We sell automation kits by catalogue to schools, laboratories and small workshops.
They ask for a small pick-and-place station with an electric vacuum gripper, because most have no compressed air.

1. A desktop arm with a suction gripper and its own electric vacuum generator. It moves coated aluminium tiles of 62 x 68 x 3 mm (34 g) between a row of four places and a grid of nine. A second row of four is a store filled by hand and may lie out of reach.
2. Tiles stay level throughout and can be turned about an upright axis.
3. Rated payload 0.5 kg. Each driven axis reaches 300 degrees a second.
4. Reach at the working height: at least 400 mm from the base axis.
5. Positions repeat within 0.1 mm. Taught positions still hold after a drive is serviced.
6. Vacuum of 0.75 bar below atmosphere. A held tile must not drop when the pump stops.
7. It runs from our 48 V, 240 W desk adapter, in dry rooms, to IP20.
8. A latching emergency stop stands outside the arm's sweep. The arm must not sink when power goes.
9. Tool face to ISO 9409-1-25-4-M4. Air lines take 4 mm tube. Two Ethernet ports, USB, and eight inputs and eight outputs at 24 V.
10. The station stands on a bench of 1000 x 800 mm and weighs no more than 30 kg, so that two people can carry it.
11. We plan 400 a year, at a works cost of at most EUR 3,500.
12. We are a small machine builder. Our tumbler takes nothing longer than 250 mm, and two fitters assemble with hand tools and an arbor press.

The designer's answer:

## What loads the arm

A tile weighs 34 g, so the 0.5 kg rating sizes the arm. I estimate the wrist at 0.6 kg, the forearm at 0.5 kg and the upper arm with its rods at 0.7 kg. At 300°/s (5.24 rad/s) and 447 mm radius, the sideways acceleration is 5.24² × 0.447 = 12.3 m/s². Reaching that speed in 0.15 s adds 5.24 / 0.15 × 0.447 = 15.6 m/s² along the path, which makes 20 m/s² together at the end of the ramp. That loads the cup more than the arm.

## Keeping a tile level without a fifth motor

| Layout | Result |
|---|---|
| Serial arm, motor at the elbow, driven wrist | The shoulder holds the whole moment, about 7.4 Nm with a 0.8 kg elbow drive, and a fifth drive is needed |
| SCARA with a lifting tool shaft | Level by nature, but needs a screw-and-spline shaft at the tip |
| Both arm motors in the turret, levelling links | Shoulder 3.3 Nm, elbow 2.3 Nm, four drives |

I take the third, which also serves the cost aim. Both links are 175 mm long. A 32 mm crank and a rod drive the forearm, and two parallelograms with 45 mm short bars keep the wrist level.

The short bars stand at 150° and 50°, so each parallelogram has equal leverage at both ends of travel: 45 × sin 35° = 26 mm at the rear and 45 × sin 25° = 19 mm in front.

Lean and drop must stay within about 60° of each other. With the wrist at shoulder height, the tool axis then covers radii from about 200 to 447 mm. Posts of 95 mm raise the trays to suit that wrist height. With the trays lowered by 95 mm, the nearest pocket would need a forearm drop of 103°, against a limit of 105°.

## Drives chosen to repeat within 0.1 mm

A planetary reducer with 5 arcmin of play would let the tool wander 0.65 mm at 447 mm. The three large axes therefore get strain wave reducers, driven by belts so that the motors can lie beside the axes.

| Axis | Needed | Rated / peak | Motor speed at 300°/s |
|---|---|---|---|
| Base, 50:1 and belt 1.5:1 | 0.3 kg m² × 5.24 / 0.15 s = 10.5 Nm to accelerate | 8.4 / 23 Nm | 3750 of 4200 rpm |
| Shoulder, 100:1 | 1.95 kg × 9.81 × 0.175 = 3.3 Nm to hold | 5.4 / 19 Nm | 5000 of 6000 rpm |
| Elbow, 100:1 | 1.35 kg × 9.81 × 0.175 = 2.3 Nm to hold | 5.4 / 19 Nm | 5000 of 6000 rpm |
| Tool, planetary 10:1 | under 0.1 Nm | 0.57 / 1.7 Nm | 500 of about 3000 rpm (20 W / 0.064 Nm) |

The reducers, not the motors, limit shoulder and elbow: 0.16 Nm × 100 × 0.6 = 9.6 Nm is available. Their brakes hold 0.32 × 100 = 32 Nm at the joint. Weight does not turn the base, so it has no brake.

## The rod and the elbow carry the worst force

At 60° between lean and drop, the crank's lever shrinks to 16 mm, and peak torque puts 19 / 0.016 = 1190 N into the rod. I size for 1400 N, which corresponds to 65°. Needle bearings rated at 2700 N static run on hardened 8 mm pins.

At the elbow, half that force acts 9 mm outside the forearm's face: 700 × 9 / 21.2 mm³ = 297 MPa in the 6 mm pin. The other 6 mm pins are stainless 303. This pin is quenched and tempered 42CrMo4.

## A vacuum source that stays off the wrist

An ejector needs compressed air. A complete generator weighs 0.62 kg, more than the payload, so it stands on a post behind the trays and feeds the cup through 4 mm tube. A check valve, and a release valve that is shut without current, trap the vacuum when the pump stops.

The 16 mm cup seals on about 14 mm. At the full 0.75 bar it holds 154 mm² × 0.075 N/mm² = 11.5 N.

## Pieces and how they are made

| Pieces | Material | Process and what it asks |
|---|---|---|
| Base housing, turret | aluminium A356 | Sand cast, seats milled; 1° draft |
| Upper arm, forearm, links, rocker, crank, wrist bracket | aluminium 6061-T6 | Milled; pivots in one set-up, except the crank's |
| Drive rod; bench, foot and tray plates | aluminium 6061-T6 | Laser cut; threads and seats in jigs |
| Motor plates, pump bracket | steel DC01 | Laser cut, zinc plated |
| Crank shaft | aluminium 7075-T6 | Turned, then milled |
| Posts, generator case | aluminium 6063-T6 | Sawn extrusion |
| Trays | acetal (POM) | Milled from sheet |
| Shoulder, link and wrist covers | ABS | Injection moulded; drafted walls |
| Pivot caps, ordinary pins | stainless steel 303 | Turned |

Cost decides the castings. A billet for the housing would weigh 17 × 19.1 × 11 cm × 2.7 = 9.6 kg, most of it chips. One motor plate serves all three belt drives.

Mass decides the bench plate. In 9.53 mm aluminium it weighs 6.9 kg with its three windows. With the same windows, 5 mm steel would weigh 10.6 kg and take the station with its guard past 30 kg. The windows in the bench and tray plates save 3.5 kg: solid plates would make 32.6 kg with the guard's walls and roof. The bench plate and the tray plates are too long for the tumbler, so they get a 0.4 mm chamfer on the router.

Motors, reducers, belts, bearings, pump, valves and fittings are bought.

## Five lines through a turning base

Three motor leads, a tool cable and the air tube rise through the hollow base reducer. A fixed tube in the turret keeps them off its fast shaft. Under the deck they wind once round the base. That 460 mm takes 116° one way and 13° the other, at most 250° per metre. A steel block in a groove stops the turret just beyond this range.

Two lines and the air tube go on through the links and bow over the elbow in a sleeve. The wrist motor's lead hangs in a loop that pays out as the forearm drops.

## Assembly and taught points

Order: base reducer, motor and belt; turret and harness; upper arm with its reducer, crank with its reducer, then both motors; forearm, rocker and rear link; wrist, front link and tool; then rear panel and boards.

Dowels are pressed into turret, upper arm and crank shaft on the bench. They then slide 4 mm into the output flanges, so no press force reaches a reducer's bearing. Two more dowels locate the base on the bench plate. A 4 mm pin through two holes resets each axis's zero, within the pin's play, after a motor or belt change. Belts are tensioned by sliding the motor plates.

## Check against the brief

| Target | Verdict |
|---|---|
| 13 places and a store | Met: pockets at 228 to 385 mm radius; the second row is out of reach |
| Level, turning tiles | Met by links and tool axis: both parallelograms have equal 175 mm links and equal 45 mm bars, and the tool turns 180° either way |
| 0.5 kg | Arm: holding torque met on estimated masses. Cup: with a safety factor of 2, only below 1.7 m/s² of lift. **Missed at full swing**: at a friction of 0.5, 0.17 kg at steady speed and 0.12 kg at the end of the ramp. A cup that seals on 35 mm must replace it before release: 962 mm² × 0.075 N/mm² = 72 N, against 2 × 0.5 × (9.81 + 20 / 0.5) = 50 N needed; it grips more slowly, which has to be timed. Its room over the trays, within the travel of shoulder and elbow, must be worked out first |
| 300°/s | Met by motor speed; acceleration to be tested |
| 400 mm reach | Met: 447 mm at tray height |
| 0.1 mm repeat, points after service | Repeat to be tested. **Points missed after service**: both holes of the base's zero pin are 0.02 mm wider than the pin, which allows 0.02 × 447 / 48 = 0.19 mm either way. A tapered pin in reamed holes must take out this play on every axis |
| 0.75 bar | **Missed at the cup**: the pump is rated at just 0.75 bar, and the check valve's opening pressure and leaks come off that. A pump with a deeper end vacuum must replace it; holding time to be tested |
| 48 V, 240 W | To be tested, with the controller keeping the axes' loads apart: at rated torque and full speed together the motor shafts give 126 + 47 + 47 + 3 = 223 W, of which the base's drag takes a large part. With 10 W for the generator, only 7 W would remain for motor losses, boards, brakes and 24 V outputs. All peaks at full speed would take 328 W at the joints |
| IP20 | To be tested |
| Stop out of reach, no sinking | Stop met: the box is 589 mm from the base axis. Holding met: brakes give 32 Nm against 3.3 Nm; any sinking before they close is to be tested |
| Tool face, tube, ports | Met: four M4 on a 25 mm circle round a 16 mm pilot; unions for 4 mm tube; panel openings for two Ethernet ports and USB; 25 poles for the 16 signals at 24 V |
| 1000 x 800 mm | Met without the guard: plate 886 x 720 mm, about 920 x 750 mm with the stop's lead. **Missed with it**: sweep and leads are 813 mm deep, as set out below |
| 30 kg | Met without the guard, on an estimate of 22.6 kg. **Missed with it** until its frame and door are drawn within 0.9 kg: walls and roof, about 1.8 m² of 3 mm polycarbonate at 3.6 kg/m², add 6.5 kg and make 29.1 kg. The whole must be weighed |
| EUR 3,500 | Not costed, nor is the guard; both must be, at 400 a year, before release. Castings, four drives and the shared motor plate serve it |
| Two fitters, hand tools, arbor press | To be tried: the forearm's tail pin is pressed in with the forearm already in the arm, so it needs a screw clamp |

The arm sweeps past the plate's edges, where the tool can strike someone at 5.24 × 0.447 = 2.3 m/s. Before release a guard must enclose the sweep, with a door that stops the drives when opened, save for teaching at no more than 250 mm/s with an enabling switch held.

A held tile's corner reaches 447 + 46 = 493 mm. With a base swing of 160° either way, plate and sweep would take 745 + 493 = 1238 mm of width. From straight ahead the turret therefore turns only 116° toward the grid and 13° the other way, 2° beyond the outermost pockets. With a held tile that takes 745 + 447 × sin 13° + 46 = 892 mm of width. The cup's air tube bows out 87 mm beside the wrist and makes it 745 + 395 × sin 13° + 87 × cos 13° = 919 mm. In depth, the leads reach about 320 mm behind the base axis, which makes 493 + 320 = 813 mm from the sweep's front, 13 mm too much. The store's nearest tile is only 458 mm from the base axis. The guard's fit at both, its frame and its door must still be worked out; the model doesn't have the guard yet, nor the larger cup.

Weak spots that stay open:
- The generator stands within a held tile's reach at the end of the base's swing and needs a keep-out zone in the controller.
- The arm can drive the cup into the trays: at a lean of 40°, a forearm drop beyond 50° does so. The controller must keep a lowest height over them.
- The upper arm's eyes have only 1.5 mm of wall round the elbow bearings. Their stress and fatigue at 700 N a side must be worked out, and the wall thickened if it falls short.

design.py (build123d, millimetres) builds the pieces and their assembly, and ends with product, the parts list, where each made piece names the folder of its shop programs. Its other words: bodies: what moves as one, the first standing still; joins: how the copies of a body hold; joints: a tree, each at 0 in the pose drawn; loops: pins that close a linkage; couples: gears, screws, belts and cables; cables: drawn only; order: each copy with the way it comes from, and how far; show: about six seconds of the product at work; slings: cloth or cord fast to two bodies; yearly: how many are made in a year; spec: the ratings, loads, sizes and flows of such a product; drives: what moves each axis; tools: tool points with their payload. Part 1 of 4:

FILE: design.py
"""Pick-and-place station: a four-axis desktop arm with one suction cup, its electric vacuum generator and three trays."""
from functools import cache
from math import acos, atan2, cos, degrees, hypot, pi, radians, sin, tan

from build123d import *


def polar(radius, angle, centre=(0, 0)):
    return centre[0] + radius * cos(radians(angle)), centre[1] + radius * sin(radians(angle))


def circle_of(diameter, count, start=0, centre=(0, 0)):
    return [polar(diameter / 2, start + k * 360 / count, centre) for k in range(count)]


def four(x, y, centre=(0, 0)):
    return [(centre[0] + i * x, centre[1] + j * y) for i in (-1, 1) for j in (-1, 1)]


def on_line(ends, x):
    (x0, y0, *_), (x1, y1, *_) = ends
    return y0 + (y1 - y0) * (x - x0) / (x1 - x0)


# Axes. Arm pieces have x forward or along the link, y across, z up or behind the link.
SWING, LEAN, DROP = -111, 28, 57
LINK, CRANK, RISE = 175, 32, 90 - LEAN
TURRET_Z, SHOULDER = 118, (43.5, 110)  # over the mounting face; over the turret's foot
REAR_BAR, FRONT_BAR = polar(45, 150), polar(45, 50)  # short bars of the two levelling parallelograms
TOOL_X, FLANGE_Z = 66, -55  # from the wrist pivot
SIDES = (-1, 1)

# Screws
CLEAR = {3: 3.4, 4: 4.5, 5: 5.5}
PITCH = {3: 0.5, 4: 0.7, 5: 0.8}
SUNK_HEAD = {3: 6.72, 4: 8.96, 5: 11.2}  # ISO 10642
THREAD, FOOT_THREAD = 7, 10  # depths of blind M3 and M4
PORT_D, PORT_CORE, PORT_PITCH = 9.73, 8.8, 0.907  # ISO 228 G1/8
DRAFT, SHELL, LEAD = 1, 2, 0.3  # mouldings and castings; wall of the mouldings; lead-in of seats
DOWEL, SMALL_DOWEL, FIT = 4, 3, 0.02  # a hole is so much tighter or wider than its dowel
DOWEL_OUT = 4  # a reducer's dowel is pressed into the driven piece and slides so far into the output flange, so that no press loads the reducer's bearing
EDGE_BREAK = 0.4  # chamfer on the plates that are too large to tumble
REAMER_SHORT = 0.6  # over a flat floor; the dowel's chamfer lies there

# Base
FOOT, FOOT_T, BASE_Y = 190, 6.35, -4
BASE_W, BASE_L, BASE_H, BASE_R, BASE_WALL, BASE_LIP = 170, 191, 110, 7, 4, 6
DECK_Z, TOP_T, TOP_RIM = 103.5, 1.52, 2
PAD_D, PAD_Z = 90, 100  # seat of the base reducer
FOOT_SCREWS, ANCHORS = four(72, 85, (0, BASE_Y)), four(90.5, 80, (0, BASE_Y))
BASE_DOWELS, DOWEL_DEPTH = [(s * 79, -93) for s in SIDES], 5  # from the bench into a hole and a slot of the housing
PILLAR = (67, 80)  # inner corner of the four pillars
PANEL_W, PANEL_H, PANEL_T, PANEL_Y, OPENING_W, OPENING_H = 154, 102, 1.9, 89.5, 128, 96
PANEL_SCREWS = four(72, 36, (0, 58))
PANEL_PARTS = {"air": (-50, 89), "io": (-30, 70), "power": (42, 76), "switch": (14, 76)}
SUB_D_CUT, SUB_D_SHELL, JACK_POST, JACK_EAR, JACKS = (42.7, 11.6), 6.1, 4, 5.5, [(s * 23.5, 0) for s in SIDES]  # IEC 60807-3, shell 3, mounted from behind
BOARD_PORTS = [(-42, 14.5, 17, 14.5), (-22, 14.5, 17, 14.5), (-3, 11.5, 15, 8), (20, 13.2, 17, 13), (46, 13.2, 22, 13)]  # Ethernet twice, USB, plugs MC 1,5 of pitch 3.5 (generator) and 5.08 (stop)
BOARD_T, BOARD_Z, STACK = 1.6, 6, 28
CONTROLLER, CONTROLLER_Y, DRIVE = (122, 124), 27, (58, 50)
DRIVES, DRIVE_HOLES = four(31, 27, (0, CONTROLLER_Y - 7)), [(-25, -21), (25, 21)]
DRIVE_PLUGS = {"motor": (23.5, -15.5), "link": (23.5, -2.5), "encoder": (25.3, 10.5)}  # all along a drive board's outer edge
BOARD_LEADS = {"power": (1, -24), "tool": (1, 29), "io": (-1, 11)}  # side and y of the controller's inner plugs
JACK_PEGS, LINK_PEG = (5.7, 11), 4.7  # RJ45 and Micro-Fit sockets, from the board's edge
STOP_BOX, STOP_BOX_AT, STOP_GLAND = (68, 68, 53), (-500, -390), (-46, 18, 18)  # the emergency stop stands at the operator's edge, beyond the arm's reach
STOP_BOX_SCREWS = [(s * 24, 0) for s in SIDES]
BUNDLE, CLIP_T, CLIP_TAB, HARNESS_CLIP, LEAD_CLIP = 14, 1.5, 6, (0, 58), (33, 150)  # P-clips under the deck and on the bench
LEADS, HARNESS_SCREW = 10, (HARNESS_CLIP[0], HARNESS_CLIP[1] + BUNDLE / 2 + CLIP_T + CLIP_TAB)
LEAD_SCREW = (LEAD_CLIP[0] + LEADS / 2 + CLIP_T + CLIP_TAB, LEAD_CLIP[1])
BOARD_POSTS = [(x + i, y + j) for x, y in DRIVES for i, j in DRIVE_HOLES]

# Drives, all
MOTOR, MOTOR_R, STATOR_L, BRAKE_L, ENCODER_L, MOTOR_PILOT, MOTOR_SHAFT, SHAFT_L = 40, 4.5, 42, 30, 18, 30, 8, 24
BASE_STATOR_L, MOTOR_FLANGE, MOTOR_RELIEF = 54, 7, 9
MOTOR_SOCKET, MOTOR_PLUG, PLUG_Z = (12, 10, 5), (15, 22, 11), 8
MOTOR_HOLES, PLATE_T, PLATE_SLOTS, PLATE_HOOK = circle_of(46, 2, 45), 3.04, [(31.5, 0), (31.5, 16)], (14.5, -15)
BELT_PITCH, BELT_W, BELT_T, PULLEY_L, PULLEY_HUB, PULLEY_Z = 2, 6, 0.8, 13.5, 5, 10.5  # GT2
TEETH, BASE_TEETH, BASE_RATIO, ARM_RATIO, WRIST_RATIO = 40, 60, 50, 100, 10
BASE_MOTOR, BASE_MOTOR_Z, BASE_PULLEY_Z = (0, -62), 73, 73
UPTURNED_Z = BASE_PULLEY_Z + PULLEY_HUB + PULLEY_L - BASE_MOTOR_Z  # the base motor's pulley has its hub at the shaft's end
BASE_PLATE_SCREWS = [(BASE_MOTOR[0] + x, BASE_MOTOR[1] + y) for x, y in PLATE_SLOTS]
BASE_GEAR_D, BASE_GEAR_T, BASE_PILOT, BASE_OUTPUT, BASE_SPIGOT, HOLLOW_SHAFT = 80, 9, 62, 54, 30, 25  # size 17, hollow
BASE_GEAR_HOLES, BASE_OUTPUT_HOLES, BASE_NOSE = circle_of(71, 6), circle_of(42, 6, 30), TURRET_Z - FOOT_T - PAD_Z
BASE_OUTPUT_DOWEL, STOP_SCREWS, DECK_SCREWS = (21, 0), BASE_GEAR_HOLES[1:3], BASE_GEAR_HOLES[:1] + BASE_GEAR_HOLES[3:]
STOP_R, STOP_GROOVE, STOP_DEPTH, STOP_END, SWEEP = 35, 7, 6, 9.5, (-116, 13)  # the lug of a steel block on the deck runs in a groove under the turret
STOP_Z, STOP_W, STOP_FOOT, STOP_H, STOP_LUG, BUFFER = 104.5, 8, 6.5, 12.6, (7, 5.5), (5, 3)
GEAR_D, GEAR_T, GEAR_PILOT, GEAR_OUTPUT, GEAR_SPIGOT = 55, 10, 42.5, 31, 11  # size 14, flat
GEAR_HOLES, OUTPUT_HOLES, OUTPUT_DOWEL, SHAFT_DOWEL = circle_of(49, 6), circle_of(25, 6), polar(12.5, 30), polar(12.5, -30)

# Zero of the encoders: a pin of 4 passes two holes in each axis, at heading 0, lean -20, drop 0 and tool 0
BASE_ZERO, ZERO_LUG, ZERO_LEAN, ARM_ZERO = 48, (12, 8), -20, (31, 20)
CHEEK_ZEROS = [polar(ARM_ZERO[0], ARM_ZERO[1] + 90 - ZERO_LEAN, SHOULDER), polar(CRANK, 180, SHOULDER)]

# Turret
GAP_Y, RIM_Y, CHEEK_Y, HUB_Y = 33.5, 40, 41, 29.5
MOTORS = {-1: (-20, 50), 1: (43, 50)}  # shoulder and elbow motor
BULGE_R, TURRET_WALL, TURRET_FLOOR, TURRET_FOOT, WELL = 32, 4, 10, (-42, 54), 26
FLOOR_SPOT, FLOOR_SEAT = 12, 7  # spot faces under the base reducer's screws
REAR_PIVOT = (SHOULDER[0] + REAR_BAR[0], SHOULDER[1] + REAR_BAR[1])
CHEEK = [(*MOTORS[1], BULGE_R), (45, 113.5, 30), (*REAR_PIVOT, 11), (-12.5, 123, -6), (-50, 109, 8), (-50, 72, 8), (*MOTORS[-1], BULGE_R)]
TURRET_GAP = [(-80, MOTORS[1][1]), (100, MOTORS[1][1]), (100, 160), (-80, 160)]
WINDOW, WINDOW_R, WINDOW_Y, NOTCH, NOTCH_Z, PIVOT_WELL = (44, 44), 8, GAP_Y - 0.3, 6, 25.5, 17  # a motor's lead lies in the notch under its far end
TURRET_PLATE_SCREWS = [(MOTORS[-1][0] + x, MOTORS[-1][1] + y) for x, y in PLATE_SLOTS]
COVER_RIM, COVER_H, BLISTER_H, COVER_SCREW, COVER_POST = 1, 28, 41, (6, 37), 30
REGISTER, CHEEK_THREADS = COVER_RIM + SHELL + 0.2, [(SHOULDER[0] + x, SHOULDER[1] + z) for x, z in GEAR_HOLES] + [COVER_SCREW]
BLISTER, COVER_BLEND = [(43, 50, 26), (47, 74, 20), (-21, 44, 20)], SHELL / 2  # radius of the cover's hollow corners

# Pivots: flanged bearings F686 on pins of 6, with a bright cap at each end. The caps clamp the inner rings alone: the outer rings slide in their
# seats, with 0.2 under the flange, and retaining compound sets them where the tightened caps have left them
PIN_D, PIN_FIT, BEARING_D, BEARING_W, BEARING_FLANGE, EAR, PROUD = 6, 0.01, 13, 6, 1.1, 3.7, 0.5
CAP_D, CAP_T, PIN_SHORT, STUB_SEAT, SEAT_D, SPACER_D = 13, 1.5, 1.2, 5.5, BEARING_D + FIT, 9
FOREARM_Y, ROCKER_Y, LUG_Y, WRIST_Y, LADDER_Y = 7, 13, 16, 9, 33  # faces that the inner rings bear on
SPACER_L = 2 * (WRIST_Y + PROUD) - 0.1

# The upper arm's eyes take the drive rod's force and the tool's together: flanged bearings F606, on a pin of quenched and tempered bar
ELBOW_BEARING_D, ELBOW_FLANGE, ELBOW_EAR, ELBOW_EYE, SHIELD_D, SHIELD_SUNK = 17, 1.2, 4.1, 10, 14.8, 0.3
ELBOW_SEAT_D, ELBOW_Y = ELBOW_BEARING_D + FIT, ROCKER_Y + PROUD + ELBOW_EAR

# Ends of the drive rod: needle bearings HK0808 (2700 N static) on hardened dowels of 8, for 1400 N at the elbow's peak torque
ROD_T, ROD_Y, ROD_PIN, NEEDLE_D, ROD_SEAT, CRANK_PIN_L, LEVER_Y = 7.94, 4.2, 8, 12, 11.975, 20, 18.5
CRANK_PIN_SEAT, TAIL_SLOT = CRANK_PIN_L - 2 * ROD_Y, [(-7.5, 10), (-1, -5)]  # the fork's end and top: right through, and where the folded rod lies

# Links
ARM_HUB, ARM_HALF, ARM_WEB, SUPPORT = 26, 9.5, (48, 130, 149), (35, 44, 5)  # support bearing 6707
ARM_OUTSIDE = [(-30, HUB_Y), (28, HUB_Y, 10), (60, 23, 30), (155, ELBOW_Y, 30), (190, ELBOW_Y)]
ARM_INSIDE = [(-30, 23), (27, 23, 10), (58, 18.5, 30), (153, ROCKER_Y + PROUD, 30), (190, ROCKER_Y + PROUD)]
ROCKER_SLOT, ROCKER_BRIDGE = CRANK + 11, (23.5, 29.5)  # clears the forearm's tail and the rod's eye; the front lug is solid
DISC_D, DISC_T, CRANK_HUB, CRANK_SCREWS, CRANK_SCREW_Y = 48, 5, 23, (60, 240), 13
KEY_L, KEY_Y, KEYWAY_R, KEYWAY_L, KEY_ANGLE = 8, 8, 13, 6.5, 180  # a dowel in the hub finds the shaft's keyway
LADDER_FRONT, LADDER_BACK, RUNG, RUNGS, DUCT, DUCT_H = 12, 27, 10, (37, 77, 143), 10, 5.5
LADDER_OUTSIDE = [(-12, LADDER_Y), (12, LADDER_Y, 30), (160, ROCKER_Y + PROUD + EAR, 30), (190, ROCKER_Y + PROUD + EAR)]
LADDER_SCREWS, DUCT_T = [(x, s * y) for x, y in ((RUNGS[0], 22), (RUNGS[2], 14.5)) for s in SIDES], 1.21
LINK_EYE, LINK_TOP, LINK_WEB, LINK_Y = 8.5, 23, (40, 164), LUG_Y + PROUD + EAR
LINK_SCREWS, LINK_BOSSES = [(15, s * 16) for s in SIDES], [(143, s * 12.5) for s in SIDES]
LINK_FLOOR, HOOD_Y, DIP = (2, 5), 23, 0.4
SKIRT = [(9, LINK_TOP), (10, 8, 4), (13, 0, 4), (44, 0, 10), (70, -15, 10), (150, -15, 10), (162, -7, 6), (164, LINK_TOP)]
CREASE, CREASE_T = [(47, -16), (77, -16), (65, 3.5, 20), (51, 14, 0.8)], 0.5
LABEL_X, BUTTON_X, SOCKET_X, OUTLET_X = 60, 84, 106, 131
SLEEVE, SLEEVE_ENDS = [(-57, 28), (-40, 42), (-25, 57), (-8, 66), (15, 67), (35, 61), (45, 49), (48, 33)], ((140, 149), (41, 52))  # from the elbow; along ladder and front link
TIE_HOLES = [(47, s * 11.6) for s in SIDES]  # a cable tie holds the sleeve's front end

# Wrist and tool
SHELF_Z, SHELF_T, WRIST_SEAM, WRIST_FRONT, WRIST_HALF, WRIST_HIGH, TONGUE = -40.5, 5.5, 58, 94, 24, 43, 3
WRIST_GEAR_D, WRIST_GEAR_L, WRIST_PILOT, WRIST_MOTOR, WRIST_STATOR_L = 32, 24, 18, 28, 34
WRIST_GEAR_HOLES, WRIST_SCREWS = circle_of(26, 4, 45), [(86, s * 15) for s in SIDES]
VENTS, VENT_PITCH, FACET, SLIT_X, SLITS = 12, 3, 4.5, 63, ((-12, 6), (-30, -15))
FLANGE_D, FLANGE_PILOT, FLANGE_RECESS, FLANGE_HOLES, FLANGE_DOWEL = 31.5, 16, 4, circle_of(25, 4, 45), (-12.5, 0)  # ISO 9409-1-25-4-M4
FLANGE_T, FLANGE_WEB, FLANGE_HUB, FLANGE_L, SET_SCREW_Z = 11, 6, 14, 15, 8.5  # the shaft's end is screwed against the web
SHAFT_END = FLANGE_Z + FLANGE_WEB - SHELF_Z - SHELF_T
PLATE_D, PLATE_H, STEM_D, STEM_L, STEM_PORT, NIPPLE_L, CUP_D, CUP_H = 40, 8, 16, 48, 35, 7, 16, 10
PLATE_R, STEM_BORE, STEM_SINK, STEM_SPIGOT, STEM_AIR, SPOT_FACE = 3, 8, 2.5, 3, 17, (12, 1.5)
STEM_PLAY = 0.06  # of the spigot in the flange, so that it and the dowel go in together

# Half sections (radius, z) of the turned pieces, each from one of its end faces
SPIGOT, SPIGOT_L, COUNTERBORE = GEAR_SPIGOT / 2 - PIN_FIT, 2, 6
TUBE_BORE, TUBE_D, TUBE_COLLAR, TUBE_L, TUBE_FLARE, TUBE_SEAT, NECK_L, PILOT_DEPTH = 16, 18, 21.8, 43, 0.6, 20, 12.6, 2.4
TUBE_NECK, TIE_GROOVE, TANG, TANG_TURN = TUBE_SEAT + 2 * FIT, (19, 8.1, 11.1), (-5, 7.8), 35
TUBE_OUTSIDE = [(TUBE_D / 2 - 0.1, -TUBE_L), (TUBE_D / 2, 0.1 - TUBE_L), (TUBE_D / 2, -4), (TUBE_COLLAR / 2 - LEAD, -4), (TUBE_COLLAR / 2, -3.4)]
TUBE_TOP = [(TUBE_NECK / 2 - LEAD, NECK_L), (TUBE_NECK / 2, NECK_L - LEAD), (TUBE_NECK / 2, 0), (TUBE_COLLAR / 2, 0)]
DISC_TIP = ARM_INSIDE[0][1] - HUB_Y - SPIGOT_L
DISC_BACK, DISC_FRONT = [(SPIGOT - 0.5, DISC_TIP), (SPIGOT, DISC_TIP + 0.5), (SPIGOT, 0), (DISC_D / 2, 0)], [(DISC_D / 2 - 1, DISC_T), (DISC_D / 2, DISC_T - 1)]
JOURNAL, JOURNAL_L, COLLAR, SHAFT_BORE, SHAFT_FLOOR, SHAFT_GRIP = (SUPPORT[0] - PIN_FIT) / 2, HUB_Y - ROD_Y - 0.5, 18.7, 14, 4, 20
SHAFT_FRONT = [(JOURNAL - 0.8, JOURNAL_L), (JOURNAL, JOURNAL_L - 0.8), (JOURNAL, PROUD), (COLLAR, PROUD)]
SHAFT_BACK = [(SPIGOT - 0.5, -SPIGOT_L), (SPIGOT, 0.5 - SPIGOT_L), (SPIGOT, 0), (COLLAR, 0)]
STUB = [((PIN_D - PIN_FIT) / 2 + dr, z) for dr, z in ((-LEAD, BEARING_W - PIN_SHORT), (0, BEARING_W - PIN_SHORT - LEAD), (0, -STUB_SEAT))] + [(4, -STUB_SEAT), (4, -STUB_SEAT - 1)]
CAP_FRONT, CAP_PILOT, CAP_PILOT_L = [(CAP_D / 2 - 0.5, CAP_T), (CAP_D / 2, CAP_T - 0.5), (CAP_D / 2, 0)], PIN_D - 0.06, 1
FLANGE_FRONT = [(FLANGE_D / 2 - 0.5, 0), (FLANGE_D / 2, 0.5)]
FLANGE_BACK = [(FLANGE_HUB / 2 - LEAD, FLANGE_L), (FLANGE_HUB / 2, FLANGE_L - LEAD), (FLANGE_HUB / 2, FLANGE_T), (FLANGE_D / 2 - LEAD, FLANGE_T), (FLANGE_D / 2, FLANGE_T - LEAD)]
STEM_FRONT = [(STEM_D / 2 - 0.5, -STEM_L), (STEM_D / 2, 0.5 - STEM_L), (STEM_D / 2, -PLATE_H)]
STEM_BACK = [((FLANGE_PILOT - STEM_PLAY) / 2 + dr, z) for dr, z in ((-0.5, STEM_SPIGOT), (0, STEM_SPIGOT - 0.5), (0, 0))] + [(PLATE_D / 2 - 0.8, 0), (PLATE_D / 2, -0.8)]

# Generator: x across its front, z from the case's underside
CASE_W, CASE_L, CASE_H, CASE_WALL, CASE_FLOOR, SIDE_T, CASE_FOOT = 112, 110, 60.5, 2, 3, 1.9, 8
CASE_AT, CASE_SCREWS, CASE_FEET = (-167, 231), four(50, 17.75, (0, CASE_H / 2)), four(40, 42)
ISOLATOR_H, BRACKET_T, CLINCH_HOLE, ISOLATORS = 10, 1.52, 4.2, [(-20, 41), (46, 30), (46, -30), (-8, -25)]
PUMP_AT, PUMP_Z = (42.5, 35), CASE_FLOOR + ISOLATOR_H + BRACKET_T
PUMP_LUGS, PUMP_HEAD, BARB_X, BARB_Z = [(-12.5, 5.3), (-48.5, 5.3), (-48.5, -46.2), (-5.7, -46.2)], 40, -67.5, (14, 26.5)
PUMP_THREADS, CASE_HALF, CASE_THREAD = [(PUMP_AT[0] + x, PUMP_AT[1] + y) for x, y in PUMP_LUGS], CASE_W / 2 - SIDE_T, 8
PORT_X, PORT_Z, LAMP_Z, SOCKET_AT = PUMP_AT[0] + BARB_X, PUMP_Z + BARB_Z[0], 48, (-42, 30)
MANIFOLD, PUMP_BOARD, PUMP_BOARD_AT, PUMP_BOARD_HOLES = (16, 18, 20), (22, 72), (-42, 0), [(0, -32), (0, 32)]
MANIFOLD_PORT, MANIFOLD_FILTER, VALVE_BACK, VALVE_THREAD, PORT_GLAND = 6.5, 9, 6.5, 4, (13.4, 1.15)  # the gland squeezes an O-ring 10 x 1.5 by 23%
PUMP_LEADS = {"supply": (0, 21), "valve": (-5, -14), "lamp": (5, -14), "pump": (0, -23)}  # plugs on the board
PILLARS = [(PUMP_BOARD_AT[0] + x, PUMP_BOARD_AT[1] + y) for x, y in PUMP_BOARD_HOLES]
HOSE_BEND, HOSE_ANGLE, HOSE_ROLL = 26, 62, 48

# Bench, trays and stand
BENCH_T, SUBPLATE_T, POST_H, TRAY_T, TRAY_EDGE = 9.53, 6.35, 95, 6, 0.6
BENCH = [(141, -340, 5), (141, 180, 5), (-120, 180, 5), (-120, 290, 5), (-220, 290, 5), (-220, 180, 5), (-470, 180, 5), (-470, -190, 5), (-745, -190, 5), (-745, -340, 5),
         *[(STOP_BOX_AT[0] + x, y, 5) for x, y in ((-45, -340), (-45, -430), (45, -430), (45, -340))]]
POCKET, POCKET_DEPTH, POCKET_HOLE, TILE = (63, 70), 3, 5.5, (62, 68, 3)
ROW_TRAY, ROW_TRAYS, ROW_PITCH, ROW_POST = (350, 90), [(-64, -272), (-539, -272)], 78, 160  # the second tray is a store beyond this arm's reach
GRID_TRAY, GRID_AT, GRID_PITCH, GRID_POST = (258, 264), (-299, 15), (72, 86), (114, 101)
ROW_PLATE, GRID_PLATE, GRID_PLATE_Y = (416, 144), (312, 130), 90
ROW_ANCHORS, GRID_ANCHORS = four(195, 55), four(143, 46)
# Windows save mass; they lie between the posts
BENCH_WINDOWS, ROW_WINDOW, GRID_WINDOW, WINDOW_CORNER = [(270, 100, at) for at in ROW_TRAYS] + [(160, 340, (GRID_AT[0], -17))], (210, 64), (120, 54), 10
POST, POST_PORTS, STAND_POST, STAND_PORTS, STAND_AT, PORT_THREAD = (30, 60), (-15, 15), 40, 14.5, (-169, 226), 12
ROW_POCKETS, GRID_POCKETS = [((k - 1.5) * ROW_PITCH, 0) for k in range(4)], [(i * GRID_PITCH[0], j * GRID_PITCH[1]) for i in (-1, 0, 1) for j in (-1, 0, 1)]
ROW_TRAY_SCREWS, GRID_TRAY_SCREWS = four(ROW_POST, POST_PORTS[1]), [(x, y + port) for x, y in four(*GRID_POST) for port in POST_PORTS]
ANGLE, ANGLE_T, ANGLE_HOLE, POST_ANGLE, STAND_ANGLE = 30, 2.66, 18, 58, 36
STAND_CORNER, STAND_SLOT = 5, (-9.5, 6, 3.4)  # beside the screw: offset, length between centres, width
PLATFORM, PLATFORM_T, PLATFORM_TOP_T, STAND_H = (120, 146), 6.35, 4.76, 158.5
PLATFORM_SCREWS, PLATFORM_THREADS = four(48, 60), circle_of(STAND_POST + 2 * ANGLE_HOLE, 4)[1:]
ROW_PLATE_THREADS, GRID_PLATE_THREADS = ([(s * (x - POST[0] / 2 - ANGLE_HOLE), y + port) for s in SIDES for port in POST_PORTS] for x, y in ((ROW_POST, 0), (GRID_POST[0], GRID_POST[1] - GRID_PLATE_Y)))


# Outlines and features that several pieces share

def band(circles, inset=0):
    """A face inside a taut band round circles (x, y, r), listed anticlockwise; a negative r is a hollow corner."""
    circles = [(x, y, r - inset) for x, y, r in circles]
    ways = [degrees(atan2(b[1] - a[1], b[0] - a[0]) - acos((a[2] - b[2]) / hypot(b[0] - a[0], b[1] - a[1]))) for a, b in zip(circles, circles[1:] + circles[:1])]
    edges = []
    for k, (x, y, r) in enumerate(circles):
        come, go, after = ways[k - 1], ways[k], circles[(k + 1) % len(circles)]
        turn = (go - come) % 360 if r > 0 else -((come - go) % 360)
        edges.append(Edge.make_three_point_arc(*(polar(r, come + turn * f, (x, y)) for f in (0, 0.5, 1))))
        edges.append(Edge.make_line(polar(r, go, (x, y)), polar(after[2], go, after[:2])))
    return Face(Wire(edges))


def shape(corners):
    """A face through corners (x, y) or (x, y, radius)."""
    runs = []
    for k, corner in enumerate(corners):
        here, before, after = (Vector(*c[:2]) for c in (corner, corners[k - 1], corners[(k + 1) % len(corners)]))
        a, b, r = (before - here).normalized(), (after - here).normalized(), sum(corner[2:])
        half = radians(a.get_angle(b)) / 2
        runs.append([here + a * r / tan(half), here + (a + b).normalized() * (r / sin(half) - r), here + b * r / tan(half)] if r else [here])
    edges = []
    for run, after in zip(runs, runs[1:] + runs[:1]):
        if len(run) > 1:
            edges.append(Edge.make_three_point_arc(*run))
        edges.append(Edge.make_line(run[-1], after[0]))
    face = Face(Wire(edges))
    return face if face.normal_at().Z > 0 else -face


def both_sides(half):
    """A face that is symmetric about x, from the corners of one side."""
    return shape([(x, -y, *r) for x, y, *r in half] + half[::-1])


def oblong(width, length, radius=0, centre=(0, 0)):
    return shape([(centre[0] + i * width / 2, centre[1] + j * length / 2, radius) for i, j in ((-1, -1), (1, -1), (1, 1), (-1, 1))])


def across(face, y0, y1, mode=Mode.ADD):
    """Extrudes a side view (x, z) from y0 to y1."""
    extrude(Plane.XZ.offset(-max(y0, y1)) * face, amount=abs(y1 - y0), dir=(0, -1, 0), mode=mode)


def upright(face, z0, z1, mode=Mode.ADD):
    """Extrudes a plan (x, y) from z0 to z1."""
    extrude(Plane.XY.offset(z0) * face, amount=z1 - z0, dir=(0, 0, 1), mode=mode)


def disc(diameter, centre=(0, 0)):
    return Face(Wire([Edge.make_circle(diameter / 2, Plane.XY.shift_origin(centre))]))


def hexagon(flats):
    return shape(circle_of(flats / cos(pi / 6), 6))


def turned(profile, place=Location(), mode=Mode.ADD):
    """Revolves a half section (radius, z) about the z axis of a place."""
    add(Solid.revolve(Plane.XZ * shape(profile), 360, Axis.Z).moved(place), mode=mode)


def facing(origin, way):
    """A place whose z points that way."""
    return Plane(origin, x_dir=(0, 1, 0) if abs(Vector(way).normalized().X) > 0.99 else Vector(1, 0, 0) - Vector(way).normalized() * Vector(way).normalized().X, z_dir=way).location


def on_top(points, z, way=1):
    return [facing((x, y, z), (0, 0, way)) for x, y in points]


def on_side(points, side, y):
    """Places at (x, z) on the face at that distance from the middle plane, looking outward."""
    return [facing((x, side * y, z), (0, side, 0)) for x, z in points]


def holes(places, diameter, depth):
    for place in places:
        turned([(0, 0), (0, -depth), (diameter / 2, -depth), (diameter / 2, 0)], place, Mode.SUBTRACT)


def seats(places, diameter, depth):
    """Reamed or bored holes with a lead-in."""
    r = diameter / 2
    for place in places:
        turned([(0, 0), (0, -depth), (r, -depth), (r, -LEAD), (r + LEAD, 0)], place, Mode.SUBTRACT)


def reamed(places, diameter, depth):
    """Blind dowel holes with a lead-in; the drill has gone a little deeper."""
    r, core = diameter / 2, round(diameter - 0.25, 1) / 2
    for place in places:
        turned([(0, 0), (0, -depth - 1.5 - 0.6 * core), (core, -depth - 1.5), (core, -depth - 0.8), (r, -depth - 0.8), (r, -LEAD), (r + LEAD, 0)], place, Mode.SUBTRACT)


def both_ends(points, y):
    """Places at both mouths of holes that run across the middle plane."""
    return [place for side in SIDES for place in on_side(points, side, y)]


def tapped(places, size, depth):
    """Blind threads, with three pitches of core hole under them."""
    core, end = (size - PITCH[size]) / 2, depth + 3 * PITCH[size]
    for place in places:
        turned([(0, 0), (0, -end - 0.6 * core), (core, -end), (core, -depth), (size / 2, -depth), (size / 2, 0)], place, Mode.SUBTRACT)


def sunk(places, size, depth):
    """Countersunk clearance holes."""
    r, head = CLEAR[size] / 2, SUNK_HEAD[size] / 2
    for place in places:
        turned([(0, -depth), (r, -depth), (r, r - head), (head + 0.5, 0.5), (0, 0.5)], place, Mode.SUBTRACT)


def slots(points, length, width, depth):
    """Slots along y, through a plate."""
    for x, y in points:
        upright(band([(x, y - length / 2, width / 2), (x, y + length / 2, width / 2)]), 0, depth, Mode.SUBTRACT)


def tapered(face, height, angle, edge=0):
    """A drafted body on a face, with its top edge rounded."""
    with BuildPart() as body:
        extrude(face, amount=height, dir=(0, 0, 1), taper=angle)
        if edge:
            fillet(body.faces().sort_by(Axis.Z)[-1].edges(), edge)
    return body.part


# Base

def base_form(inset, z0, z1, edge=0):
    """The drafted box of the base housing, outside or inside."""
    inset += z0 * tan(radians(DRAFT))
    return tapered(oblong(BASE_W - 2 * inset, BASE_L - 2 * inset, max(BASE_R - inset, 5), (0, BASE_Y)), z1 - z0, DRAFT, edge).moved(Pos(0, 0, z0))


def base_seats():
    """Outline and height of the reducer's pad and of the motor's boss, which hang from the deck."""
    return [(disc(PAD_D), PAD_Z), (band([(x, y, 5) for x, y in BASE_PLATE_SCREWS]), BASE_MOTOR_Z + PLATE_T)]


def panel_seat():
    return oblong(PANEL_W + 1, 2 * PANEL_H + 1, 7)


def base_opening():
    return shape([(-OPENING_W / 2 - 2, 0), (OPENING_W / 2 + 2, 0), (OPENING_W / 2, OPENING_H, 6), (-OPENING_W / 2, OPENING_H, 6)])


@cache
def base_skin():
    with BuildPart() as skin:
        add(base_form(0, 0, BASE_H, 1))
        add(base_form(-0.8, 0, BASE_LIP))
    return skin.part


@cache
def base_casting():
    """The base housing before its seats are cut; a pillar in each corner takes a foot screw."""
    x, y, (px, py) = BASE_W / 2 - BASE_WALL, BASE_L / 2 - BASE_WALL, PILLAR
    plan = both_sides([(-x, py, 5.5), (-px, py, 3), (-px, y, 5.5), (px, y, 5.5), (px, py, 3), (x, py, 5.5)]).moved(Pos(0, BASE_Y))
    with BuildPart() as room:
        add(tapered(plan, DECK_Z, DRAFT, 3))
        for face, z in base_seats():
            extrude(Plane.XY.offset(z) * face, amount=DECK_Z - z, dir=(0, 0, 1), taper=-2 * DRAFT, mode=Mode.SUBTRACT)
        deck = room.faces().filter_by(Plane.XY).sort_by(Axis.Z)[-1]
        fillet([edge for wire in deck.inner_wires() for edge in wire.edges()], 2)
    with BuildPart() as part:
        add(base_skin())
        add(room.part, mode=Mode.SUBTRACT)
        across(base_opening(), PANEL_Y - 11, PANEL_Y + 9, Mode.SUBTRACT)
    return part.part


def top_outline(play=0):
    inset = BASE_H * tan(radians(DRAFT)) + TOP_RIM + play
    return oblong(round(BASE_W - 2 * inset, 1), round(BASE_L - 2 * inset, 1), 5 - play, (0, BASE_Y))


def dowel_slot():
    x, y = BASE_DOWELS[1]
    return band([(x + s * 0.5, y, (DOWEL + FIT) / 2) for s in SIDES])


def stop_recess(play=0):
    """Its ends take the blow on the stop block."""
    return oblong(2 * STOP_SCREWS[0][0] + STOP_W + 0.1 + 2 * play, 20 + 2 * play, 4, (0, STOP_R - 5.2))


def make_base_housing():
    with BuildPart() as part:
        add(base_casting())
        upright(top_outline(), BASE_H - TOP_T, BASE_H, Mode.SUBTRACT)
        across(panel_seat(), PANEL_Y, PANEL_Y + 9, Mode.SUBTRACT)
        seats(on_top([(0, 0)], PAD_Z, -1), BASE_PILOT, BASE_H - PAD_Z)
        upright(stop_recess(), STOP_Z, BASE_H, Mode.SUBTRACT)
        holes(on_top(DECK_SCREWS + [HARNESS_SCREW], BASE_H), 4, BASE_H - PAD_Z)
        holes(on_top(STOP_SCREWS, BASE_H), CLEAR[4], BASE_H - PAD_Z)
        holes(on_top([(0, BASE_ZERO)], BASE_H), DOWEL + FIT, BASE_H - PAD_Z)
        reamed(on_top(BASE_DOWELS[:1], 0, -1), DOWEL + FIT, DOWEL_DEPTH)
        upright(dowel_slot(), 0, DOWEL_DEPTH, Mode.SUBTRACT)
        tapped(on_top(FOOT_SCREWS, 0, -1), 4, FOOT_THREAD)
        tapped(on_top(BASE_PLATE_SCREWS, BASE_MOTOR_Z + PLATE_T, -1), 4, FOOT_THREAD)
        tapped(on_side(PANEL_SCREWS, 1, PANEL_Y), 3, THREAD)
    return part.part


def make_stop_block():  # two of the base reducer's screws hold it
    with BuildPart() as part:
        with BuildSketch():
            SlotArc(Edge.make_three_point_arc(STOP_SCREWS[0], (0, hypot(*STOP_SCREWS[0])), STOP_SCREWS[1]), STOP_W)
        extrude(amount=STOP_FOOT)
        upright(oblong(*STOP_LUG, 0, (0, STOP_R)), STOP_FOOT, STOP_H)
        holes(on_top(STOP_SCREWS, STOP_FOOT), 4, STOP_FOOT)
    return part.part


def make_foot_plate():
    with BuildPart() as part:
        upright(oblong(FOOT, FOOT, 5, (0, BASE_Y)), 0, FOOT_T)
        sunk(on_top(FOOT_SCREWS, 0, -1), 4, FOOT_T)
        holes(on_top(ANCHORS + BASE_DOWELS, FOOT_T), CLEAR[4], FOOT_T)
        holes(on_top(BOARD_POSTS, FOOT_T), 3, FOOT_T)
    return part.part


def make_top_plate():
    with BuildPart() as part:
        upright(top_outline(0.25), 0, TOP_T)
        holes(on_top([(0, 0)], TOP_T), BASE_PILOT + 1, TOP_T)
        upright(stop_recess(0.4), 0, TOP_T, Mode.SUBTRACT)
        holes(on_top([(0, BASE_ZERO)], TOP_T), 5, TOP_T)
    return part.part


def make_rear_panel():
    with BuildPart() as part:
        upright(oblong(PANEL_W, PANEL_H - 0.5, 7, (0, PANEL_H / 2 + 0.25)), 0, PANEL_T)
        holes(on_top(PANEL_SCREWS, PANEL_T), CLEAR[3], PANEL_T)
        for name, diameter in (("air", 10.2), ("power", 16.2)):
            holes(on_top([PANEL_PARTS[name]], PANEL_T), diameter, PANEL_T)
        for x, z, width, height in [*BOARD_PORTS, (*PANEL_PARTS["switch"], 19.2, 12.9), (*PANEL_PARTS["io"], *SUB_D_CUT)]:
            upright(oblong(width, height, 0, (x, z)), 0, PANEL_T, Mode.SUBTRACT)
        upright(band([(PANEL_PARTS["io"][0] + x, PANEL_PARTS["io"][1], CLEAR[3] / 2) for x, _ in JACKS]), 0, PANEL_T, Mode.SUBTRACT)
    return part.part


def make_board(size, screws, pegs=()):
    with BuildPart() as part:
        upright(oblong(*size, 2), 0, BOARD_T)
        holes(on_top(screws, BOARD_T), 3.2, BOARD_T)
        for d, places in pegs:  # the sockets' locating pegs
            holes(on_top(places, BOARD_T), d, BOARD_T)
    return part.part


def make_controller_board():
    jacks = [(x + s * JACK_PEGS[0], CONTROLLER[1] / 2 - JACK_PEGS[1]) for x, *_ in BOARD_PORTS[:2] for s in SIDES]
    links = [((CONTROLLER[0] / 2 - LINK_PEG) * (1 if x > 0 else -1), y - CONTROLLER_Y) for x, y in DRIVES]
    return make_board(CONTROLLER, [(x, y - CONTROLLER_Y) for x, y in BOARD_POSTS], [(3.25, jacks), (3, links)])


def make_drive_board():
    return make_board(DRIVE, DRIVE_HOLES)


def make_cable_tube():  # pressed into the turret, it keeps the harness off the reducer's fast hollow shaft; the harness is tied to its tang
    bore, (groove, low, high), (x, z) = TUBE_BORE / 2, TIE_GROOVE, TANG
    with BuildPart() as part:
        turned([(bore, TUBE_FLARE - TUBE_L), (bore + TUBE_FLARE, -TUBE_L), *TUBE_OUTSIDE, *TUBE_TOP[::-1], (bore + LEAD, NECK_L), (bore, NECK_L - LEAD)])
        turned([(groove / 2, low), (TUBE_SEAT, low), (TUBE_SEAT, high), (groove / 2, high)], mode=Mode.SUBTRACT)
        upright(oblong(TUBE_SEAT, 2 * TUBE_SEAT, 0, (x + TUBE_SEAT / 2, 0)), z, NECK_L, Mode.SUBTRACT)
    return part.part


# Turret and shoulder

def from_parting(face, half, angle=DRAFT):
    """A body with that side view at both its ends, drafted from the middle plane."""
    with BuildPart() as body:
        extrude(Plane.XZ.offset(half) * face, amount=half, dir=(0, 1, 0), taper=-angle)
        mirror(about=Plane.XZ)
    return body.part


def turret_side():
    """Side view of the whole turret."""
    rear, front = TURRET_FOOT
    with BuildSketch() as side:
        add(band(CHEEK))
        add(shape([(rear, 0), (front, 0), (front, 8), (front - 9, 14, 5), (front + 6, 25), (rear + 4, 30), (rear + 4, 14, 5), (rear, 8)]))
    return side.face()


@cache
def turret_core():
    """The fork's gap and the motors' room."""
    rear, front = TURRET_FOOT
    with BuildPart() as gap:
        across(shape(TURRET_GAP), -GAP_Y, GAP_Y)
        add(from_parting(band([(*MOTORS[s], BULGE_R) for s in SIDES]), RIM_Y), mode=Mode.SUBTRACT)
        across(oblong(7, 8, 1.5, (WELL + 3.5, MOTORS[1][1] + BULGE_R)), -GAP_Y, GAP_Y, Mode.SUBTRACT)
        across(band([(*MOTORS[s], BULGE_R - TURRET_WALL) for s in SIDES]), -GAP_Y, GAP_Y)
        across(shape([(rear + 9, TURRET_FLOOR, 4), (front - 13, TURRET_FLOOR, 4), (front - 13, 40), (WELL, 40), (WELL, 100), (-WELL, 100), (-WELL, 40), (rear + 9, 40)]), -GAP_Y, GAP_Y)
        fillet([edge for edge in gap.edges() if abs(abs(edge.center().Y) - GAP_Y) < 0.01 and edge.center().Z < 40], 2)
    return gap.part


def stop_groove():
    """The buffers meet its ends 3 degrees beyond the base axis's range, so that no hand can wind the harness up."""
    low, high = 180 - SWEEP[1] - STOP_END, 180 - SWEEP[0] + STOP_END
    with BuildSketch() as groove:
        SlotArc(Edge.make_three_point_arc(*(polar(STOP_R, angle) for angle in (low, (low + high) / 2, high))), STOP_GROOVE)
    return groove.face()


def zero_lug(stock=0):
    """Behind the turret's foot, for the zero pin."""
    (width, height), rear = ZERO_LUG, TURRET_FOOT[0] + 2
    return from_parting(shape([(-BASE_ZERO - width / 2, -stock), (rear, -stock), (rear, height), (-BASE_ZERO - width / 2, height, 3)]), width / 2)


def motor_window(motor, cheek):
    with BuildSketch() as window:
        add(oblong(*WINDOW, WINDOW_R, MOTORS[motor]))
        if motor != cheek:
            add(band([(MOTORS[motor][0], z, NOTCH / 2) for z in (NOTCH_Z, MOTORS[motor][1])]))
    return window.face()


def make_turret():
    with BuildPart() as part:
        add([from_parting(turret_side(), RIM_Y), zero_lug()])
        upright(oblong(200, 100), -5, 0, Mode.SUBTRACT)
        for s in SIDES:
            across(band(CHEEK, REGISTER), s * RIM_Y, s * CHEEK_Y)  # register of the cover
        add(turret_core(), mode=Mode.SUBTRACT)
        seats(on_top([(0, 0)], 0, -1), BASE_SPIGOT, PILOT_DEPTH)
        seats(on_top([(0, 0)], PILOT_DEPTH, -1), TUBE_SEAT, TURRET_FLOOR - PILOT_DEPTH)
        holes(on_top(BASE_OUTPUT_HOLES, TURRET_FLOOR), CLEAR[4], TURRET_FLOOR)
        holes(on_top(BASE_OUTPUT_HOLES, TURRET_FLOOR), FLOOR_SPOT, TURRET_FLOOR - FLOOR_SEAT)
        seats(on_top([BASE_OUTPUT_DOWEL], 0, -1), DOWEL - FIT, TURRET_FLOOR)
        seats(on_top([(-BASE_ZERO, 0)], 0, -1), DOWEL + FIT, TURRET_FLOOR)
        holes(on_side(CHEEK_ZEROS, 1, CHEEK_Y), DOWEL + FIT, CHEEK_Y - GAP_Y)
        upright(stop_groove(), 0, STOP_DEPTH, Mode.SUBTRACT)
        for s in SIDES:
            wall = CHEEK_Y - GAP_Y
            for motor in SIDES:
                across(motor_window(motor, s), s * WINDOW_Y, s * CHEEK_Y, Mode.SUBTRACT)
            seats(on_side([SHOULDER], s, CHEEK_Y), GEAR_PILOT, wall)
            holes(on_side(CHEEK_THREADS, s, CHEEK_Y), 3, wall)
            holes(on_side(TURRET_PLATE_SCREWS, s, CHEEK_Y), 4, wall)
            holes(on_side([REAR_PIVOT], s, CHEEK_Y), PIVOT_WELL, CHEEK_Y - LADDER_Y - PROUD - EAR)
            seats(on_side([REAR_PIVOT], s, LADDER_Y + PROUD + EAR), SEAT_D, EAR)
    return part.part


def shoulder_cover_form(inset):
    """The cover's skin, or with an inset its room; z points away from the cheek."""
    with BuildPart() as form:
        add(tapered(band(CHEEK, COVER_RIM + inset), COVER_H - inset, 1.5 * DRAFT, 3.5 - inset))
        add(tapered(band(BLISTER, inset - 0.3), BLISTER_H - COVER_H + 3, 6, 3.5 - inset).moved(Pos(0, 0, COVER_H - 3 - inset)))
        fillet(form.edges(Select.NEW), COVER_BLEND + inset)
        deep = CHEEK_Y + COVER_POST - RIM_Y + SHELL - inset
        turned([(0, deep), (3.25 + inset, deep, COVER_BLEND / 2), (3.6 + inset, BLISTER_H + 1), (0, BLISTER_H + 1)], Pos(*COVER_SCREW), Mode.SUBTRACT)
        if inset:
            fillet(form.edges(Select.NEW), COVER_BLEND / 2)  # root of the screw's well
    return form.part


@cache
def make_right_shoulder_cover():
    with BuildPart() as part:
        add(shoulder_cover_form(0))
        add(shoulder_cover_form(SHELL), mode=Mode.SUBTRACT)
        holes(on_top([COVER_SCREW], BLISTER_H), CLEAR[3], BLISTER_H)
    return part.part


def make_left_shoulder_cover():
    with BuildPart() as part:
        add(make_right_shoulder_cover())
        mirror(about=Plane.XZ, mode=Mode.REPLACE)
    return part.part


def make_motor_plate():  # a spring gauge in the hook hole pulls the belt to 20 N a run while the screws in the slots are tightened
    (x, low), (_, high) = PLATE_SLOTS
    half = MOTOR / 2 + 0.5
    with BuildPart() as part:
        upright(shape([(-half, -half, 4), (half, -half, 4), (half, low - 7, 2), (x + 6, low - 7, 3), (x + 6, high + 7.5, 3), (-half, high + 7.5, 9)]), 0, PLATE_T)
        holes(on_top([(0, 0)], PLATE_T), MOTOR_PILOT + 0.2, PLATE_T)
        holes(on_top(MOTOR_HOLES + [PLATE_HOOK], PLATE_T), CLEAR[3], PLATE_T)
        slots(PLATE_SLOTS, 3, CLEAR[4], PLATE_T)
    return part.part


def make_upper_arm():
    bore, outside, width = SUPPORT
    with BuildPart() as part:
        across(band([(0, 0, ARM_HUB), (ARM_WEB[0], -ARM_HALF - 30, -30), (LINK, 0, ELBOW_EYE), (ARM_WEB[0], ARM_HALF + 30, -30)]), -HUB_Y, HUB_Y)
        upright(both_sides(ARM_OUTSIDE), -30, 30, Mode.INTERSECT)
        start, step, end = ARM_WEB  # the web steps back where the folded forearm lies in it
        upright(both_sides(ARM_INSIDE), 2, 30, Mode.SUBTRACT)
        upright(both_sides([*ARM_INSIDE[:3], (step - 3, on_line(ARM_INSIDE[2:4], step - 3), 5)]), 3 - ARM_HALF, 30, Mode.SUBTRACT)
        upright(both_sides([*ARM_INSIDE[:2], (start, on_line(ARM_INSIDE[1:3], start), 5)]), -30, 0, Mode.SUBTRACT)
        upright(both_sides([(step, on_line(ARM_INSIDE[2:4], step), 5), *ARM_INSIDE[3:]]), -30, -1, Mode.SUBTRACT)
        upright(both_sides([(end, ROCKER_Y + PROUD, 5), ARM_INSIDE[-1]]), -30, 30, Mode.SUBTRACT)
        seats(both_ends([(LINK, 0)], ELBOW_Y), ELBOW_SEAT_D, ELBOW_EAR)
        seats(on_side([(0, 0)], 1, HUB_Y), outside - 2 * PIN_FIT, width + PROUD)
        holes(on_side([(0, 0)], 1, HUB_Y), outside - 3, HUB_Y)
        seats(on_side([(0, 0)], -1, HUB_Y), GEAR_SPIGOT, HUB_Y)
        holes(on_side(OUTPUT_HOLES, -1, HUB_Y), CLEAR[3], HUB_Y)
        seats(on_side([OUTPUT_DOWEL], -1, HUB_Y), SMALL_DOWEL - FIT, HUB_Y)
        holes(on_side([polar(*ARM_ZERO)], 1, HUB_Y), DOWEL + FIT, 8)
    return part.part


def make_clamp_disc():
    with BuildPart() as part:
        turned([(0, DISC_TIP), *DISC_BACK, *DISC_FRONT[::-1], (0, DISC_T)])
        sunk(on_top(OUTPUT_HOLES, DISC_T), 3, DISC_T)
    return part.part


def crank_shaft_threads():
    return [facing((0, s * JOURNAL, HUB_Y - CRANK_SCREW_Y), (0, s, 0)) for s in SIDES]


def keyway():
    half = (DOWEL + 2 * FIT) / 2
    return band([(*polar(r, KEY_ANGLE + 90 - CRANK_SCREWS[0]), half) for r in (KEYWAY_R + half, JOURNAL + half)])


def make_crank_shaft():  # z = 0 lies on the reducer's output
    with BuildPart() as part:
        turned([(0, -SPIGOT_L), *SHAFT_BACK, *SHAFT_FRONT[::-1], (0, JOURNAL_L)])
        holes(on_top([(0, 0)], JOURNAL_L), SHAFT_BORE, JOURNAL_L - SHAFT_FLOOR)
        holes(on_top(OUTPUT_HOLES, JOURNAL_L), CLEAR[3], JOURNAL_L)
        holes(on_top(OUTPUT_HOLES, JOURNAL_L), COUNTERBORE, JOURNAL_L - SHAFT_GRIP)
        holes(crank_shaft_threads(), 4, JOURNAL)
        seats(on_top([SHAFT_DOWEL], 0, -1), SMALL_DOWEL - FIT, JOURNAL_L)
        upright(keyway(), JOURNAL_L - KEYWAY_L, JOURNAL_L, Mode.SUBTRACT)
    return part.part


def crank_screw_places():
    return [facing(Vector(x, CRANK_SCREW_Y, z), (x, 0, z)) for x, z in (polar(CRANK_HUB - 0.3, angle) for angle in CRANK_SCREWS)]


def key_place():
    x, z = polar(CRANK_HUB, KEY_ANGLE)
    return facing((x, KEY_Y, z), (x, 0, z))


def make_crank():
    bore, _, width = SUPPORT
    with BuildPart() as part:
        across(band([(0, 0, CRANK_HUB), (CRANK, 0, 8)]), ROD_Y, LEVER_Y)
        across(disc(2 * CRANK_HUB), ROD_Y, ARM_INSIDE[0][1] - 1)
        across(disc(bore + 3), ROD_Y, HUB_Y - PROUD - width)
        seats(on_side([(0, 0)], 1, HUB_Y - PROUD - width), bore, HUB_Y)
        seats(on_side([(CRANK, 0)], -1, -ROD_Y), ROD_PIN - FIT, CRANK_PIN_SEAT - REAMER_SHORT)
        holes(on_side([(CRANK, 0)], -1, -ROD_Y), ROD_PIN - 0.3, CRANK_PIN_SEAT)
        holes(on_side([(CRANK, 0)], 1, LEVER_Y), DOWEL + FIT, LEVER_Y - ROD_Y)  # for the zero pin, and to drive the crank pin out
        holes([key_place()], DOWEL - FIT, KEY_L)
        sunk(crank_screw_places(), 4, 8)
    return part.part


def make_drive_rod():
    with BuildPart() as part:
        upright(band([(0, 0, 9), (19, -19.5, -15), (LINK - 19, -19.5, -15), (LINK, 0, 9), (LINK - 19, 19.5, -15), (19, 19.5, -15)]), 0, ROD_T)
        seats(on_top([(0, 0), (LINK, 0)], ROD_T), ROD_SEAT, ROD_T)
    return part.part


def ladder_half(x):
    return on_line(LADDER_OUTSIDE[1:3], x)

def make_ladder_link():
    low, high = RUNGS[0] - RUNG / 2, RUNGS[-1] + RUNG / 2
    with BuildPart() as part:
        across(band([(0, 0, 8), (36, LADDER_FRONT - 14, -14), (140, LADDER_FRONT - 14, -14), (LINK, 0, ARM_HALF), (150, LADDER_BACK - 14, 14), (26, LADDER_BACK - 14, 14)]), -LADDER_Y, LADDER_Y)
        upright(both_sides(LADDER_OUTSIDE), -15, 30, Mode.INTERSECT)
        upright(both_sides([(-12, LADDER_Y - STUB_SEAT), (10, LADDER_Y - STUB_SEAT, 30), (low, ladder_half(low) - 7, 5)]), -15, 30, Mode.SUBTRACT)
        upright(both_sides([(high, ROCKER_Y + PROUD, 5), (190, ROCKER_Y + PROUD)]), -15, 30, Mode.SUBTRACT)
        for a, b in zip(RUNGS, RUNGS[1:]):
            upright(both_sides([(x, ladder_half(x) - 7, 3.5) for x in (a + RUNG / 2, b - RUNG / 2)]), -15, 30, Mode.SUBTRACT)
        upright(oblong(2 * LINK, 2 * DUCT, 0, (LINK / 2, 0)), LADDER_BACK - DUCT_H, 30, Mode.SUBTRACT)  # cable way
        upright(oblong(2 * LINK, 2 * DUCT - 2, 0, (LINK / 2, 0)), -15, LADDER_FRONT + 4.5, Mode.SUBTRACT)  # room for the drive rod
        upright(oblong(2 * RUNG, 2 * LEVER_Y + 2, 0, (RUNGS[0], 0)), -15, LADDER_FRONT + 4.5, Mode.SUBTRACT)  # and for the crank
        holes(both_ends([(0, 0)], LADDER_Y), PIN_D, STUB_SEAT)
        seats(both_ends([(LINK, 0)], ROCKER_Y + PROUD + EAR), SEAT_D, EAR)
        tapped(on_top(LADDER_SCREWS, LADDER_BACK), 3, THREAD)
    return part.part


def make_duct_cover():
    with BuildPart() as part:
        upright(both_sides([(x, ladder_half(x) - 0.5, 2) for x in (RUNGS[0] - 8, RUNGS[-1] + 6)]), 0, DUCT_T)
        holes(on_top(LADDER_SCREWS, DUCT_T), CLEAR[3], DUCT_T)
    return part.part


# Elbow and forearm

def make_rocker():
    inner, outer = FOREARM_Y + PROUD, FOREARM_Y + PROUD + EAR
    with BuildPart() as part:
        across(band([(0, 0, 10), (*FRONT_BAR, 9), (20, 41, 12), (-10, 38, 19), (*REAR_BAR, 9)]), -outer, outer)
        across(disc(15, FRONT_BAR), -LUG_Y, LUG_Y)
        across(disc(15, REAR_BAR), -ROCKER_Y, ROCKER_Y)
        upright(oblong(120, 2 * inner), -15, ROCKER_BRIDGE[1], Mode.SUBTRACT)
        upright(both_sides([(-60, inner), (ROCKER_BRIDGE[0], inner, 7)]), -15, ROCKER_SLOT, Mode.SUBTRACT)
        seats(both_ends([(0, 0)], outer), SEAT_D, EAR)
        seats(on_side([FRONT_BAR], 1, LUG_Y), PIN_D, 2 * LUG_Y)
        holes(on_side([REAR_BAR], 1, LUG_Y), PIN_D, 2 * LUG_Y)
    return part.part


def make_forearm():
    body = [(0, 0, 8), (105, -0.5, 9.5), (LINK, 0, 8)]
    with BuildPart() as part:
        across(band(body), -WRIST_Y, WRIST_Y)
        across(band([(-CRANK, 0, 7), (0, 0, 8)]), -FOREARM_Y, FOREARM_Y)
        for s in SIDES:
            across(oblong(120, 40), s * FOREARM_Y, s * WRIST_Y, Mode.SUBTRACT)
            across(band([(72, -0.3, 5.7), (105, -0.5, 6.2), (152, -0.2, 5.2)]), s * 2, s * WRIST_Y, Mode.SUBTRACT)
        for end, top in TAIL_SLOT:
            upright(both_sides([(-2 * CRANK, ROD_Y), (end, ROD_Y, 3.3)]), -10, top, Mode.SUBTRACT)
        seats(on_side([(0, 0)], 1, FOREARM_Y) + on_side([(LINK, 0)], 1, WRIST_Y), PIN_D, 2 * WRIST_Y)
        seats(on_side([(-CRANK, 0)], 1, FOREARM_Y), ROD_PIN - FIT, 2 * FOREARM_Y)
    return part.part


def make_front_link():
    inner, (x, y) = LUG_Y + PROUD, LINK_SCREWS[1]
    with BuildPart() as part:
        across(band([(0, 0, LINK_EYE), (LINK, 0, LINK_EYE)]), -LINK_Y, LINK_Y)
        across(shape([(x - 4, 0), (x + 12, 0), (x + 12, LINK_EYE), (x + 5, LINK_EYE, 3.5), (x + 5, LINK_TOP), (x - 4, LINK_TOP), (x - 4, LINK_EYE, 3.5), (x - 9, LINK_EYE), (x - 9, 0)]), -LINK_Y, LINK_Y)
        across(shape([(140, 0), (170, 0), (170, LINK_EYE), (164, LINK_EYE, 3.5), (164, LINK_TOP), (154, LINK_TOP), (150, LINK_EYE, 3.5), (140, LINK_EYE)]), -LINK_Y, LINK_Y)
        fork = [(-12, inner), (x - 4, inner, 2.5), (x - 4, y - 4, 1), (x + 5, y - 4, 1), (x + 5, inner, 2.5)]
        upright(both_sides([*fork, (160, inner, 3.5)]), LINK_FLOOR[1], 30, Mode.SUBTRACT)
        upright(both_sides([*fork, (LINK_WEB[0], inner, 3.5)]), -12, 30, Mode.SUBTRACT)
        upright(both_sides([*fork, (190, inner)]), -12, LINK_FLOOR[0], Mode.SUBTRACT)
        upright(both_sides([(LINK_WEB[1], inner, 2.5), (190, inner)]), -12, 30, Mode.SUBTRACT)
        upright(oblong(76, 16, 4, ((BUTTON_X + OUTLET_X) / 2 - 4, 0)), -12, 30, Mode.SUBTRACT)
        seats(both_ends([(0, 0), (LINK, 0)], LINK_Y), SEAT_D, EAR)
        tapped(on_top(LINK_SCREWS, LINK_TOP), 3, THREAD)
        holes(on_top(LINK_BOSSES + TIE_HOLES, LINK_FLOOR[1]), 3.2, 3)
    return part.part


def link_cover_form(inset):
    """The cover's skin or room, as a bar that runs past both of its ends."""
    top, lean = LINK_TOP + SHELL - inset, 45 * tan(radians(DRAFT))
    with BuildPart() as form:
        section = shape([(-HOOD_Y + inset - lean, top - 45), (HOOD_Y - inset + lean, top - 45), (HOOD_Y - inset, top, 2.5 - inset), (-HOOD_Y + inset, top, 2.5 - inset)])
        extrude(Plane.YZ.offset(-10) * section, amount=LINK + 20, dir=(1, 0, 0))
    return form.part


def link_cover_side():
    return shape([*SKIRT, (SKIRT[-1][0], 40), (SKIRT[0][0], 40)])


def link_cover_creases():
    """A step in each skirt, where it drops to cover the link's sides."""
    with BuildPart() as part:
        add(link_cover_form(-CREASE_T))
        add(link_cover_form(SHELL / 2), mode=Mode.SUBTRACT)
        across(shape(CREASE), -30, 30, Mode.INTERSECT)
    return part.part


def link_cover_inside():
    """Screw bosses under the cover's face."""
    with BuildPart() as part:
        for x, y in LINK_BOSSES:
            turned([(1.2, LINK_FLOOR[1]), (2.9, LINK_FLOOR[1]), (3.08, LINK_TOP + 0.5), (0, LINK_TOP + 0.5), (0, LINK_TOP), (1.03, LINK_TOP)], Pos(x, y))
    return part.part
